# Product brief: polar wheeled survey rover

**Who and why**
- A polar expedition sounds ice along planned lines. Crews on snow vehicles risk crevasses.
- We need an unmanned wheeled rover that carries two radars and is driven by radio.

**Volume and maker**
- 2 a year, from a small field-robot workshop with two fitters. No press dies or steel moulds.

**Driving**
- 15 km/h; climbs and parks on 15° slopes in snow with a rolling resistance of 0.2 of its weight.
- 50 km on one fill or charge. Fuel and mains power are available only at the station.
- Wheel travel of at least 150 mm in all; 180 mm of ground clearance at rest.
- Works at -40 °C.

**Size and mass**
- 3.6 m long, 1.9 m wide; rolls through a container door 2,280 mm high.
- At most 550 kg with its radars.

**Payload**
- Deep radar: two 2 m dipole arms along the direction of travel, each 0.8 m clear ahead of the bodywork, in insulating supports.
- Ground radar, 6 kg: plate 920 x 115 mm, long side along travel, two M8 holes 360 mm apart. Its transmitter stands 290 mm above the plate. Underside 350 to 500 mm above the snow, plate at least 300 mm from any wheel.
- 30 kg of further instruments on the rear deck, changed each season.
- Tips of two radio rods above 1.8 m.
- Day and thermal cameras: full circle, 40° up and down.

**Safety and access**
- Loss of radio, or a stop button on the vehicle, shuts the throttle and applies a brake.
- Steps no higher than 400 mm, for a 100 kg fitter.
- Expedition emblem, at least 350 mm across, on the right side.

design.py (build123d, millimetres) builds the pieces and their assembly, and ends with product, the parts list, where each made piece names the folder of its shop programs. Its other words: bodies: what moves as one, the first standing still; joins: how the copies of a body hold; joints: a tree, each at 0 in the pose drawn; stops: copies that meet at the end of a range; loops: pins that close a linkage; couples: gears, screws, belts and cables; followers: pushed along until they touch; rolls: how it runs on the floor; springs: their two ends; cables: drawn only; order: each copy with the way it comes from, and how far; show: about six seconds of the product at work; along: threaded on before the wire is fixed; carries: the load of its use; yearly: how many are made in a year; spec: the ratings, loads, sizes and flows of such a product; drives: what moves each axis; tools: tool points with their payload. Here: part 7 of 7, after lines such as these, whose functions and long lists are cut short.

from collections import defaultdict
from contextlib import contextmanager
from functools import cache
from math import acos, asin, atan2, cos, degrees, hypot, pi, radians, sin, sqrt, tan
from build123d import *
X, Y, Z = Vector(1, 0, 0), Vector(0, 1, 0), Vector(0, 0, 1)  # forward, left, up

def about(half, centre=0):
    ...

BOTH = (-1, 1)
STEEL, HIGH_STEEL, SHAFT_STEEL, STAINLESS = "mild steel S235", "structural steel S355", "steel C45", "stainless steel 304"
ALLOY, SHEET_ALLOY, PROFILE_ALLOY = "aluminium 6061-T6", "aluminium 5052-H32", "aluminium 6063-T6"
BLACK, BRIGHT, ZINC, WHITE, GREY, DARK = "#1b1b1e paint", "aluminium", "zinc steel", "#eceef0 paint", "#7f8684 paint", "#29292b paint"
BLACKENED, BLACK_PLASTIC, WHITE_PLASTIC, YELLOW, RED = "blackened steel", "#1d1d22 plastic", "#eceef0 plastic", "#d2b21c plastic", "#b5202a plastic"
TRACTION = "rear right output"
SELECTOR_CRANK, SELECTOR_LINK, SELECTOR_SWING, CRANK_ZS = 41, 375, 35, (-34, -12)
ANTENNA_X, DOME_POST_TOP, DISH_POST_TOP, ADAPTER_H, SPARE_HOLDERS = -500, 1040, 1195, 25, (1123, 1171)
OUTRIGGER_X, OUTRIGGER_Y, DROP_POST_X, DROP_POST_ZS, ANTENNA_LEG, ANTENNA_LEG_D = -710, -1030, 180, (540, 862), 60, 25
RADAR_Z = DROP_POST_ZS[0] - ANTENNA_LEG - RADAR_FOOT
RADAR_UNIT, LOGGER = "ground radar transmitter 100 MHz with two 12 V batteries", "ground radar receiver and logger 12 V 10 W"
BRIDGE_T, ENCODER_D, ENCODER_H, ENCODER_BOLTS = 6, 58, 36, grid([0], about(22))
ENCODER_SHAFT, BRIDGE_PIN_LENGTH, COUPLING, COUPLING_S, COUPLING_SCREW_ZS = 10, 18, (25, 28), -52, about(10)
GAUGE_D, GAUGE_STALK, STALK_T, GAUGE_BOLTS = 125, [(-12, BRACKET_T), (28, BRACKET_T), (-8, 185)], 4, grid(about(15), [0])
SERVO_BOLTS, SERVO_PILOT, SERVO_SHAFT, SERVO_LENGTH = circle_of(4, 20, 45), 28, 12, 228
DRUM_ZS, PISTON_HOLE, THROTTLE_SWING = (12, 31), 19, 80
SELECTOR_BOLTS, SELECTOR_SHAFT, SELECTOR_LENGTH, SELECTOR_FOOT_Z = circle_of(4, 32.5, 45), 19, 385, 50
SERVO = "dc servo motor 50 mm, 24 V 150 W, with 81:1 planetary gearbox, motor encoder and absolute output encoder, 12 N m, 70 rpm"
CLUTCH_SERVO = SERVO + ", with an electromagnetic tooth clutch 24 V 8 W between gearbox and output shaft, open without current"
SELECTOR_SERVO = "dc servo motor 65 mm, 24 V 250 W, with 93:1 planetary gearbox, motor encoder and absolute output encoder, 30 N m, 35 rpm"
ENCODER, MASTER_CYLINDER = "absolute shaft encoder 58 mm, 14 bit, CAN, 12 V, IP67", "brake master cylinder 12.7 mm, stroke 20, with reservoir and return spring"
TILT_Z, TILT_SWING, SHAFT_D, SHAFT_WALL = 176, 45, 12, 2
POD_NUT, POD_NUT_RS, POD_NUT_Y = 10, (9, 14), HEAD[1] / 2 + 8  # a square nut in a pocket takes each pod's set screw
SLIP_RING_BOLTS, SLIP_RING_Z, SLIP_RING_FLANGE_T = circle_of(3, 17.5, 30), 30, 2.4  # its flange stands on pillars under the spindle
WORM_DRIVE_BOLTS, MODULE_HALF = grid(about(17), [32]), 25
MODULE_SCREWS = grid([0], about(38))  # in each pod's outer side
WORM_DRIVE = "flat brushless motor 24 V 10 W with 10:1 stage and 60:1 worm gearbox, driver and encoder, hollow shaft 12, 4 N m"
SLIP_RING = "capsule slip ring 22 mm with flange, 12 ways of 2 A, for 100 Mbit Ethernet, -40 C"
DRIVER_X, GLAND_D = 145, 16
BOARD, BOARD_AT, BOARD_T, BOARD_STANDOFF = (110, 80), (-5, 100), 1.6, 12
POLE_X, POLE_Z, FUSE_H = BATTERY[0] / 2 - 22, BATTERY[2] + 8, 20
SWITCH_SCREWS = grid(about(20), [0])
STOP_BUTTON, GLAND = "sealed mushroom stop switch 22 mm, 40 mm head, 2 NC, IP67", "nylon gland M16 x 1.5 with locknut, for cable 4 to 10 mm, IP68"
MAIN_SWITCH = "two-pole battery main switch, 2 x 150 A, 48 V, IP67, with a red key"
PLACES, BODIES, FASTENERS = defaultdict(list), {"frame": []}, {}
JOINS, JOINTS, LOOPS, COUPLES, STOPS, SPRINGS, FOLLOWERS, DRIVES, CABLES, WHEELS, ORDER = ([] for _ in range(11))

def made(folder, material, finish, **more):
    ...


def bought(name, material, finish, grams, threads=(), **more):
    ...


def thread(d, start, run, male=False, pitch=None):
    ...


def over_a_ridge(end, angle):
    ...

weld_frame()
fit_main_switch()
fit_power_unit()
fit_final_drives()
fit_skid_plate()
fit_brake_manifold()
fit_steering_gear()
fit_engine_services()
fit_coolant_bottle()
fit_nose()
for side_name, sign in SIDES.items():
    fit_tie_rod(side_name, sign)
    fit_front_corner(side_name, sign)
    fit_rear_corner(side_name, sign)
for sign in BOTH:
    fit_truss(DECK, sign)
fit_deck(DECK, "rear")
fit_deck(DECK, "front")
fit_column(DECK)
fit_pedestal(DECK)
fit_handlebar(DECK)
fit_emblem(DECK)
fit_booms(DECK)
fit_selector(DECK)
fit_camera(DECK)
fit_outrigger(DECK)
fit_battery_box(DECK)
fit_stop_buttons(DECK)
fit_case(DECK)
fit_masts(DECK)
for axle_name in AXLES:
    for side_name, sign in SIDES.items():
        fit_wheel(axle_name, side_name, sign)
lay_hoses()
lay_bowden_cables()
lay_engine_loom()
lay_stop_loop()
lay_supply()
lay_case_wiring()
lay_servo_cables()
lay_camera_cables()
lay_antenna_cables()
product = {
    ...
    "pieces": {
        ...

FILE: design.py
        "Cross rail": made("cross_rail", PROFILE_ALLOY, BRIGHT),
        "Spine bearer": made("spine_bearer", PROFILE_ALLOY, BRIGHT),
        "Front beam": made("front_beam", PROFILE_ALLOY, BRIGHT),
        "Front truss post": made("front_truss_post", PROFILE_ALLOY, BRIGHT),
        "Rear truss post": made("rear_truss_post", PROFILE_ALLOY, BRIGHT),
        "Long brace": made("long_brace", PROFILE_ALLOY, BRIGHT),
        "Short brace": made("short_brace", PROFILE_ALLOY, BRIGHT),
        "Spine rail": made("spine_rail", PROFILE_ALLOY, BRIGHT),
        "Pedestal post": made("pedestal_post", PROFILE_ALLOY, BRIGHT),
        "Pedestal rail": made("pedestal_rail", PROFILE_ALLOY, BRIGHT),
        "Pedestal tie": made("pedestal_tie", PROFILE_ALLOY, BRIGHT),
        "Front mast": made("front_mast", PROFILE_ALLOY, BRIGHT),
        "Dome post": made("dome_post", PROFILE_ALLOY, BRIGHT),
        "Dish post": made("dish_post", PROFILE_ALLOY, BRIGHT),
        "Logger post": made("logger_post", PROFILE_ALLOY, BRIGHT),
        "Logger bar": made("logger_bar", PROFILE_ALLOY, BRIGHT),
        "Outrigger arm": made("outrigger_arm", PROFILE_ALLOY, BRIGHT),
        "Outrigger bearer": made("outrigger_bearer", PROFILE_ALLOY, BRIGHT),
        "Splice plate": made("splice_plate", SHEET_ALLOY, BRIGHT),
        "Outrigger bar": made("outrigger_bar", PROFILE_ALLOY, BRIGHT),
        "Drop post": made("drop_post", PROFILE_ALLOY, BRIGHT),
        "Slot nut": bought("roll-in slot nut M8 with spring ball, 18 long, for slot 8", "mild steel", ZINC, 10, [thread(8, (0, 0, 1.2), Z * -7.6)]),
        "Profile washer": bought("large washer M8, ISO 7093, 300 HV", SHAFT_STEEL, ZINC, 6.2),
        "Gusset": bought("die-cast corner bracket 38 x 38 x 36 for slot 8", "aluminium A380", BRIGHT, 42),
        "Brace strap": made("brace_strap", SHEET_ALLOY, BRIGHT),
        "Step plate": made("step_plate", ALLOY, BRIGHT),
        "Deck spacer": made("deck_spacer", ALLOY, BLACK),
        "Antenna leg": made("antenna_leg", "acetal (POM)", WHITE_PLASTIC),
        "Spine riser": made("spine_riser", ALLOY, BLACK),
        "Side cover": made("side_cover", SHEET_ALLOY, BLACK),
        "Rear valance": made("rear_valance", SHEET_ALLOY, BLACK),
        "Emblem disc": made("emblem_disc", SHEET_ALLOY, "#2a4a8c paint"),
        "Rod holder": made("rod_holder", ALLOY, BRIGHT),
        "Mast holder": made("mast_holder", ALLOY, BRIGHT),
        "Boom holder": made("boom_holder", ALLOY, BRIGHT),
        "Front antenna": bought("glass fibre radio antenna 2.4 GHz, 25 x 555, N socket", "PC", "#6f7580 plastic", 380),
        "Rear antenna": bought("glass fibre radio antenna 900 MHz, 35 x 1170, N socket", "PC", BLACK_PLASTIC, 1100),
        "Antenna adapter": bought("antenna adapter M8 to 5/8-11", STAINLESS, "stainless steel", 120, [thread(8, (0, 0, 0), Z * -18, male=True), thread(15.875, (0, 0, ADAPTER_H), Z * 14, male=True, pitch=2.309)]),
        "Dome antenna": bought("satellite modem antenna, dome 116 mm, 5/8-11, TNC", "ASA", WHITE_PLASTIC, 420, [thread(15.875, (0, 0, 0), Z * 16, pitch=2.309)]),
        "Dish antenna": bought("GNSS survey antenna 180 mm, 5/8-11, TNC", "ASA", "#d9d5bd plastic", 480, [thread(15.875, (0, 0, 0), Z * 16, pitch=2.309)]),
        "Boom": made("boom", "phenolic laminate", "#d5d8cf paint"),
        "Boom ferrule": made("boom_ferrule", "PVC", "#6f6f80 plastic"),
        "Boom cap": made("boom_cap", "PVC", RED),
        "Radar antenna": bought("ground radar antenna 100 MHz, 920 x 115", "PC", "#2a2a28 plastic", 1500),
        "Radar transmitter": bought(RADAR_UNIT, "ABS", BLACK_PLASTIC, 1500, [thread(6, (x, 0, 0), Z * 14) for x in about(45)]),
        "Radar battery": bought(RADAR_UNIT, "ABS", YELLOW, 1300),
        "Radar logger": bought(LOGGER, "ABS", YELLOW, 1500),
        "Logger cradle": bought(LOGGER, "ABS", BLACK_PLASTIC, 260, [thread(8, (0, y, 0), X * 10) for y in about(30)]),
        "Upper bearing bracket": made("upper_bearing_bracket", STEEL, BLACK),
        "Handlebar": made("handlebar", HIGH_STEEL, BLACK),
        "Grip": bought("handlebar grip 22 x 90", "rubber EPDM", "black rubber", 45),
        "Bar clamp half": made("bar_clamp_half", ALLOY, BLACK),
        "Encoder bridge": made("encoder_bridge", SHEET_ALLOY, BRIGHT),
        "Steering encoder": bought(ENCODER, ALLOY, BLACK, 280, [thread(4, (x, y, 0), Z * -10) for x, y in ENCODER_BOLTS]),
        "Steering encoder shaft": bought(ENCODER, STAINLESS, "stainless steel", 40),
        "Bridge pin": bought("grooved pin 10 x 18, DIN 1472", "stainless steel 303", "stainless steel", 11),
        "Encoder coupling": bought("bellows coupling 25 x 28, bores 10, without backlash, for 0.5 mm of offset", ALLOY, "stainless steel", 24, [thread(4, (ENCODER_SHAFT / 2, 0, z), X * 7) for z in COUPLING_SCREW_ZS]),
        "Encoder arm": made("encoder_arm", SHEET_ALLOY, BRIGHT),
        "Gauge stalk": made("gauge_stalk", SHEET_ALLOY, BRIGHT),
        "Gauge": bought("quad instrument cluster 125 mm, 12 V, CAN", "PC-ABS", "#7d7873 plastic", 520, [thread(5, (x, y, 0), Z * 10) for x, y in GAUGE_BOLTS]),
        "Right servo plate": made("right_servo_plate", STEEL, BLACK),
        "Left servo plate": made("left_servo_plate", STEEL, BLACK),
        "Servo housing": made("servo_housing", ALLOY, BLACK),
        "Drum housing": made("drum_housing", ALLOY, BLACK),
        "Blanking plug": bought("blanking plug for a 19 mm hole", "rubber EPDM", "black rubber", 2.6),
        "Servo motor": bought(SERVO, "stainless steel 430", "stainless steel", 1850, [thread(5, (x, y, 0), Z * 10) for x, y in SERVO_BOLTS]),
        "Servo shaft": bought(SERVO, "alloy steel 42CrMo4", "bright steel", 80),
        "Clutch servo motor": bought(CLUTCH_SERVO, "stainless steel 430", "stainless steel", 2250, [thread(5, (x, y, 0), Z * 10) for x, y in SERVO_BOLTS]),
        "Clutch servo shaft": bought(CLUTCH_SERVO, "alloy steel 42CrMo4", "bright steel", 80),
        "Cable drum": made("cable_drum", ALLOY, BRIGHT),
        "Brake cam": made("brake_cam", "phosphor bronze", "bronze"),
        "Master cylinder": bought(MASTER_CYLINDER, "aluminium A356", "#8c8a8a paint", 380),
        "Master piston": bought(MASTER_CYLINDER, STAINLESS, "stainless steel", 75),
        "Selector motor": bought(SELECTOR_SERVO, "stainless steel 430", "stainless steel", 5300, [thread(6, (x, y, 0), Z * 12) for x, y in SELECTOR_BOLTS]),
        "Selector shaft": bought(SELECTOR_SERVO, "alloy steel 42CrMo4", "bright steel", 200),
        "Selector bracket": made("selector_bracket", SHEET_ALLOY, BRIGHT),
        "Selector crank": made("selector_crank", ALLOY, BRIGHT),
        "Selector link": made("selector_link", STEEL, ZINC),
        "Link screw": bought("shoulder screw 10 x 6, M8, 12.9", "alloy steel 42CrMo4", BLACKENED, 18, [thread(8, (0, 0, 0), Z * -12, male=True)]),
        "Camera plate": made("camera_plate", SHEET_ALLOY, BRIGHT),
        "Camera sole": made("camera_sole", ALLOY, BLACK),
        "Camera grommet": bought("cable grommet for an 18 mm hole, bore 14", "rubber EPDM", "black rubber", 3),
        "Slip ring pillar": bought("brass pillar M5 x 30, male-female", "brass C360", "brass", 14, [thread(5, (0, 0, 0), Z * -10, male=True), thread(5, (0, 0, SLIP_RING_Z), Z * -10)]),
        "Slip ring": bought(SLIP_RING, "PC", BLACK_PLASTIC, 16),
        "Slip ring rotor": bought(SLIP_RING, "PC", BLACK_PLASTIC, 5),
        "Camera base": made("camera_base", ALLOY, WHITE),
        "Pan bearing outer ring": {"bought": "BEARING 6005"},
        "Pan bearing inner ring": {"bought": "BEARING 6005"},
        "Tilt bearing outer ring": {"bought": "BEARING 6801"},
        "Tilt bearing inner ring": {"bought": "BEARING 6801"},
        "Pan spindle": made("pan_spindle", "stainless steel 303", "stainless steel"),
        "Worm drive": bought(WORM_DRIVE, "aluminium A380", BLACK, 260, [thread(4, (x, y, 0), Z * 11) for x, y in WORM_DRIVE_BOLTS]),
        "Worm drive output": bought(WORM_DRIVE, "phosphor bronze", "bronze", 130, [thread(4, (-SHAFT_D / 2, 0, 35), X * -5)]),
        "Camera head": made("camera_head", "ASA", WHITE),
        "Camera cap": made("camera_cap", "ASA", WHITE),
        "Tilt shaft": made("tilt_shaft", STAINLESS, "stainless steel"),
        "Right camera pod": made("right_camera_pod", "ASA", WHITE),
        "Left camera pod": made("left_camera_pod", "ASA", WHITE),
        "Square nut": bought("square nut M6, DIN 557", STAINLESS, "stainless steel", 3, [thread(6, (0, 0, POD_NUT_RS[0]), Z * (POD_NUT_RS[1] - POD_NUT_RS[0]))]),
        "Pan seal": bought("axial lip seal 104 x 112 x 4", "rubber EPDM", "black rubber", 4),
        "Tilt seal": bought("V-ring lip seal for a 44 mm hub", "rubber EPDM", "black rubber", 2),
        "Pod bezel": made("pod_bezel", SHEET_ALLOY, WHITE),
        "Pod window": bought("heated camera window 74 x 2, 24 V 3 W", "glass", "#20242e plastic", 22),
        "Thermal window": bought("germanium window 74 x 2, coated for 8 to 14 um, with rim heater 24 V 3 W", "germanium", "#4a5058 plastic", 46),
        "Daylight camera": bought("network zoom camera module 30x, 24 V 6 W", "PC-ABS", BLACK_PLASTIC, 330, [thread(4, (s * MODULE_HALF, y, z), X * -8 * s) for s in BOTH for y, z in MODULE_SCREWS]),
        "Thermal camera": bought("network thermal camera module 640 x 512, 24 V 4 W", "PC-ABS", BLACK_PLASTIC, 330, [thread(4, (s * MODULE_HALF, y, z), X * -8 * s) for s in BOTH for y, z in MODULE_SCREWS]),
        "Case": made("case", SHEET_ALLOY, GREY),
        "Case lid": made("case_lid", SHEET_ALLOY, GREY),
        "Lid washer": bought("self-adhesive rubber washer 5.5 x 14 x 1.5", "rubber EPDM", "black rubber", 0.25),
        "Lid lining": made("lid_lining", "foam", "dark grey foam"),
        "Wall lining": made("wall_lining", "foam", "dark grey foam"),
        "Battery lining": made("battery_lining", "foam", "dark grey foam"),
        "Battery side lining": made("battery_side_lining", "foam", "dark grey foam"),
        "Corner seal": bought("bead of silicone sealant", "silicone", "grey rubber", 7),
        "Case pad": made("case_pad", SHEET_ALLOY, BLACK),
        "Tray spacer": made("tray_spacer", ALLOY, BRIGHT),
        "Clinch nut": {"bought": "CLINCH M5"},
        "Electronics tray": made("electronics_tray", SHEET_ALLOY, BRIGHT),
        "Servo driver": bought("dc servo driver 24 V, 15 A, 30 A peak, CAN, with a 1 A clutch output", ALLOY, BLACK, 230),
        "Computer": bought("fanless computer 12 V 25 W, -40 C", ALLOY, DARK, 1100),
        "Radar controller": bought("ice radar transceiver 12 V 30 W, Ethernet", ALLOY, BRIGHT, 800),
        "Network switch": bought("Ethernet switch, 8 ports, 12 V 4 W", ALLOY, DARK, 280),
        "Converter": bought("dc-dc converter 24 V to 12 V 150 W, with fused outputs", ALLOY, BRIGHT, 220),
        "Contactor": bought("dc contactor 100 A, coil 12 V 0.4 A, with two 25 A and three 15 A fuses", "PBT-GF30 V0", BLACK_PLASTIC, 300),
        "Fuse block": bought("blade fuse block with 100 A negative bar, fuses 10 A, 5 A and 3 A", "PBT-GF30 V0", BLACK_PLASTIC, 140),
        "Camera injector": bought("passive power injector 24 V 3 A for Ethernet and RS-485, two outputs", ALLOY, DARK, 90),
        "GNSS receiver": bought("GNSS receiver with inertial unit, 12 V 3 W", ALLOY, DARK, 180),
        "Radio": bought("radio 900 MHz and 2.4 GHz with satellite modem, and a stop receiver whose own relay opens on command or on loss of signal, 12 V 12 W", ALLOY, DARK, 300),
        "Case heater": bought("PTC case heater 24 V 50 W with thermostat and thermal fuse", ALLOY, BRIGHT, 120),
        "Charger": bought("isolated charger 12 V to 24 V 10 A, 90 % efficient, fused, with an engine-running input", ALLOY, BLACK, 700),
        "Controller board": made("controller_board", "FR4", "green"),
        "Board standoff": bought("brass pillar M3 x 12, male-female", "brass C360", "brass", 2.3, [thread(3, (0, 0, 0), Z * -5, male=True), thread(3, (0, 0, BOARD_STANDOFF), Z * -7)]),
        "Gland": bought(GLAND, "PA6", BLACK_PLASTIC, 7, [thread(GLAND_D, (0, 0, 0), Z * -9, male=True, pitch=1.5)]),
        "Gland nut": bought("nylon gland locknut M16 x 1.5", "PA6", BLACK_PLASTIC, 1.2, [thread(GLAND_D, (0, 0, 0), Z * 5, pitch=1.5)]),
        "Panel socket": bought("keyed round panel socket M16, power and signal contacts, 25 A, IP67", "brass C360", "chrome", 26, [thread(GLAND_D, (0, 0, 0), Z * -9, male=True, pitch=1.5), thread(GLAND_D, (0, 0, 4), Z * 9, male=True, pitch=0.75)]),
        "Cable plug": bought("keyed round cable plug M16, power and signal contacts, 25 A, IP67", "zinc", "chrome", 38, [thread(GLAND_D, (0, 0, 5), Z * 8, pitch=0.75)]),
        "Coaxial socket": bought("N bulkhead socket, 50 ohm, IP67", "brass C360", "chrome", 26, [thread(GLAND_D, (0, 0, 0), Z * -9, male=True, pitch=1.5), thread(GLAND_D, (0, 0, 4), Z * 9, male=True, pitch=1.058)]),
        "Coaxial plug": bought("N plug, 50 ohm, IP67", "brass C360", "chrome", 42, [thread(GLAND_D, (0, 0, 5), Z * 8, pitch=1.058)]),
        "Battery box": made("battery_box", SHEET_ALLOY, "#cdc3b8 paint"),
        "Battery box lid": made("battery_box_lid", SHEET_ALLOY, "#cdc3b8 paint"),
        "Edge guard": bought("U edge guard for 2 mm sheet, 120 long", "rubber EPDM", "black rubber", 6),
        "Battery box back": made("battery_box_end", SHEET_ALLOY, "#cdc3b8 paint"),
        "Battery box front": made("battery_box_end", SHEET_ALLOY, BLACK),
        "Battery": bought("sealed lead battery 12 V 40 Ah, AGM, 197 x 165 x 170", "ABS", "#3a3d42 plastic", 12500, [thread(6, (x, 0, POLE_Z), Z * -11) for x in about(POLE_X)]),
        "Supply fuse": bought("insulated battery terminal fuse 80 A, 58 V, M6", "copper", RED, 40, [thread(6, (0, 0, 0), Z * -8, male=True)]),
        "Starter fuse": bought("insulated battery terminal fuse 150 A, 58 V, M6", "copper", RED, 40, [thread(6, (0, 0, 0), Z * -8, male=True)]),
        "Battery strap": made("battery_strap", SHEET_ALLOY, BRIGHT),
        "Battery pad": made("battery_pad", "rubber EPDM", "black rubber"),
        "Tie bolt sleeve": bought("rubber hose 8 x 15, 175 long", "rubber EPDM", "black rubber", 25),
        "Stop bracket": made("stop_bracket", HIGH_STEEL, BLACK),
        "Switch bracket": made("switch_bracket", HIGH_STEEL, BLACK),
        "Main switch": bought(MAIN_SWITCH, "PBT-GF30 V0", BLACK_PLASTIC, 280, [thread(5, (x, y, 0), Z * -9) for x, y in SWITCH_SCREWS]),
        "Main switch key": bought(MAIN_SWITCH, "PA6", RED, 18),
        "Stop button": bought(STOP_BUTTON, "PA6", RED, 50, [thread(22, (0, 0, 0), Z * -14, male=True, pitch=1.5)]),
        "Stop button nut": bought("fixing ring M22 x 1.5", "PA6", BLACK_PLASTIC, 2.5, [thread(22, (0, 0, 0), Z * 6, pitch=1.5)]),
        "Brake manifold": bought("brake line manifold, five ports M10 x 1", "brass CW617N", BLACKENED, 420),
        "Cable tie": bought("cable tie 4.8 x 250, cold proof", "PA6", BLACK_PLASTIC, 1.5, flexible=True),
        "Servo tie": bought("cable tie 4.8 x 200, cold proof", "PA6", BLACK_PLASTIC, 1.3, flexible=True),
        **FASTENERS,
    },
    "bodies": BODIES,
    "joins": JOINS,  # "glue" on a bearing is retaining compound in metal, epoxy in plastic
    "joints": JOINTS,
    "loops": LOOPS,
    "couples": COUPLES,
    "followers": FOLLOWERS,
    "stops": STOPS,
    "springs": SPRINGS,
    "drives": DRIVES,
    "rolls": {"along": [1, 0, 0], "wheels": WHEELS, "driven_by": "rear right wheel"},
    # Supply rails; their negatives are bonded at the batteries, and the main switch opens both plus leads
    #   12 V vehicle, 45 A: alternator and the left battery, by its 150 A terminal fuse, the main switch and 16 mm2 leads to the engine's fuse box; from there starter, ignition, pump, fan, lamps
    #   24 V, 54 A with all motors at their rating, 60 A with steering and both brakes at their peak: the other two batteries in series, by an 80 A terminal fuse, the main switch and
    #     16 mm2 leads ("supply", "return") to contactor and fuse block; the charger (10 A) fills them only while the engine runs, which its lead from the fuse box tells it
    #   24 V switched: from the contactor to the five servo drivers (15 A, 30 A peak); fuses of 25 A for steering and selector, 15 A for the others
    #   24 V direct, from the fuse block by 1.5 mm2: converter 10 A, case heater 5 A, camera injector 3 A
    #   12 V clean, 12 A: converter, to computer, controller board, switch, radio, GNSS receiver, radar controller and logger
    # Drivers and inputs
    #   steering and selector (2 x 2.5 mm2), throttle, brake and parking brake (2 x 1.5 mm2): each motor with its encoders and clutch on a driver of its own, by the cable of its name
    #   drivers, column encoder, gauge and engine control: CAN with its ground from the controller board, by the jumpers and the cables "encoder" and "engine"; the computer reaches the board by RS-232
    #   the gearbox's speed and gear sensors: the engine control, by a lead each; it passes them on by CAN
    #   ignition, starter and lamp relays: three outputs of the board, by the cable "engine"; contactor coil: its fourth output
    #   camera head, 36 W: the injector adds 24 V to the switch's Ethernet and the computer's RS-485; "camera pan" reaches the pan motor's driver, "camera", by the slip ring, the tilt motor's, both cameras and their windows
    #   stop buttons and the radio's stop relay: in series, they feed the coils of contactor and ignition relay past the microcontroller. With the contactor both clutches
    #     lose their current and free the cable drums from their gearboxes: the throttle shuts and the parking brake springs on
    # Only the battery leads are single cores; every other cable holds its return. The plugs at the case are drawn; other plugs, lugs and most ties are not
    "cables": CABLES,
    "order": ORDER,
    "tools": [{"on": "Outrigger bar-1", "at": [OUTRIGGER_X, OUTRIGGER_Y, RADAR_Z], "payload_kg": 6}],
    "carries": [{"on": ["Rear rail-1", "Rear rail-2"], "newtons": 300}],  # further instruments
    "spec": {"grams": 480000, "size": [3240, 1700, 2115], "volts": 24, "hot": {"Case heater-1": 60, "Pod window-1": 20, "Thermal window-1": 20}},
    "show": [
        {"move": {"parking brake": THROTTLE_SWING, "selector": SELECTOR_SWING, "camera pan": -60}, "seconds": 1},
        {"move": {"throttle": 60, TRACTION: 180, "camera pan": 60, "camera tilt": -20}, "seconds": 1.5},
        {"move": {TRACTION: 270, "steering": 25, **over_a_ridge("front", 8)}, "seconds": 1.2},
        {"move": {TRACTION: 360, "steering": -25, **over_a_ridge("front", 2), **over_a_ridge("rear", 8), "camera pan": 0, "camera tilt": 20}, "seconds": 1.5},
        {"move": {TRACTION: 400, "throttle": 0, "brake": 180, "steering": 0, **over_a_ridge("front", 0), **over_a_ridge("rear", 0), "camera tilt": 0}, "seconds": 1},
    ],
}
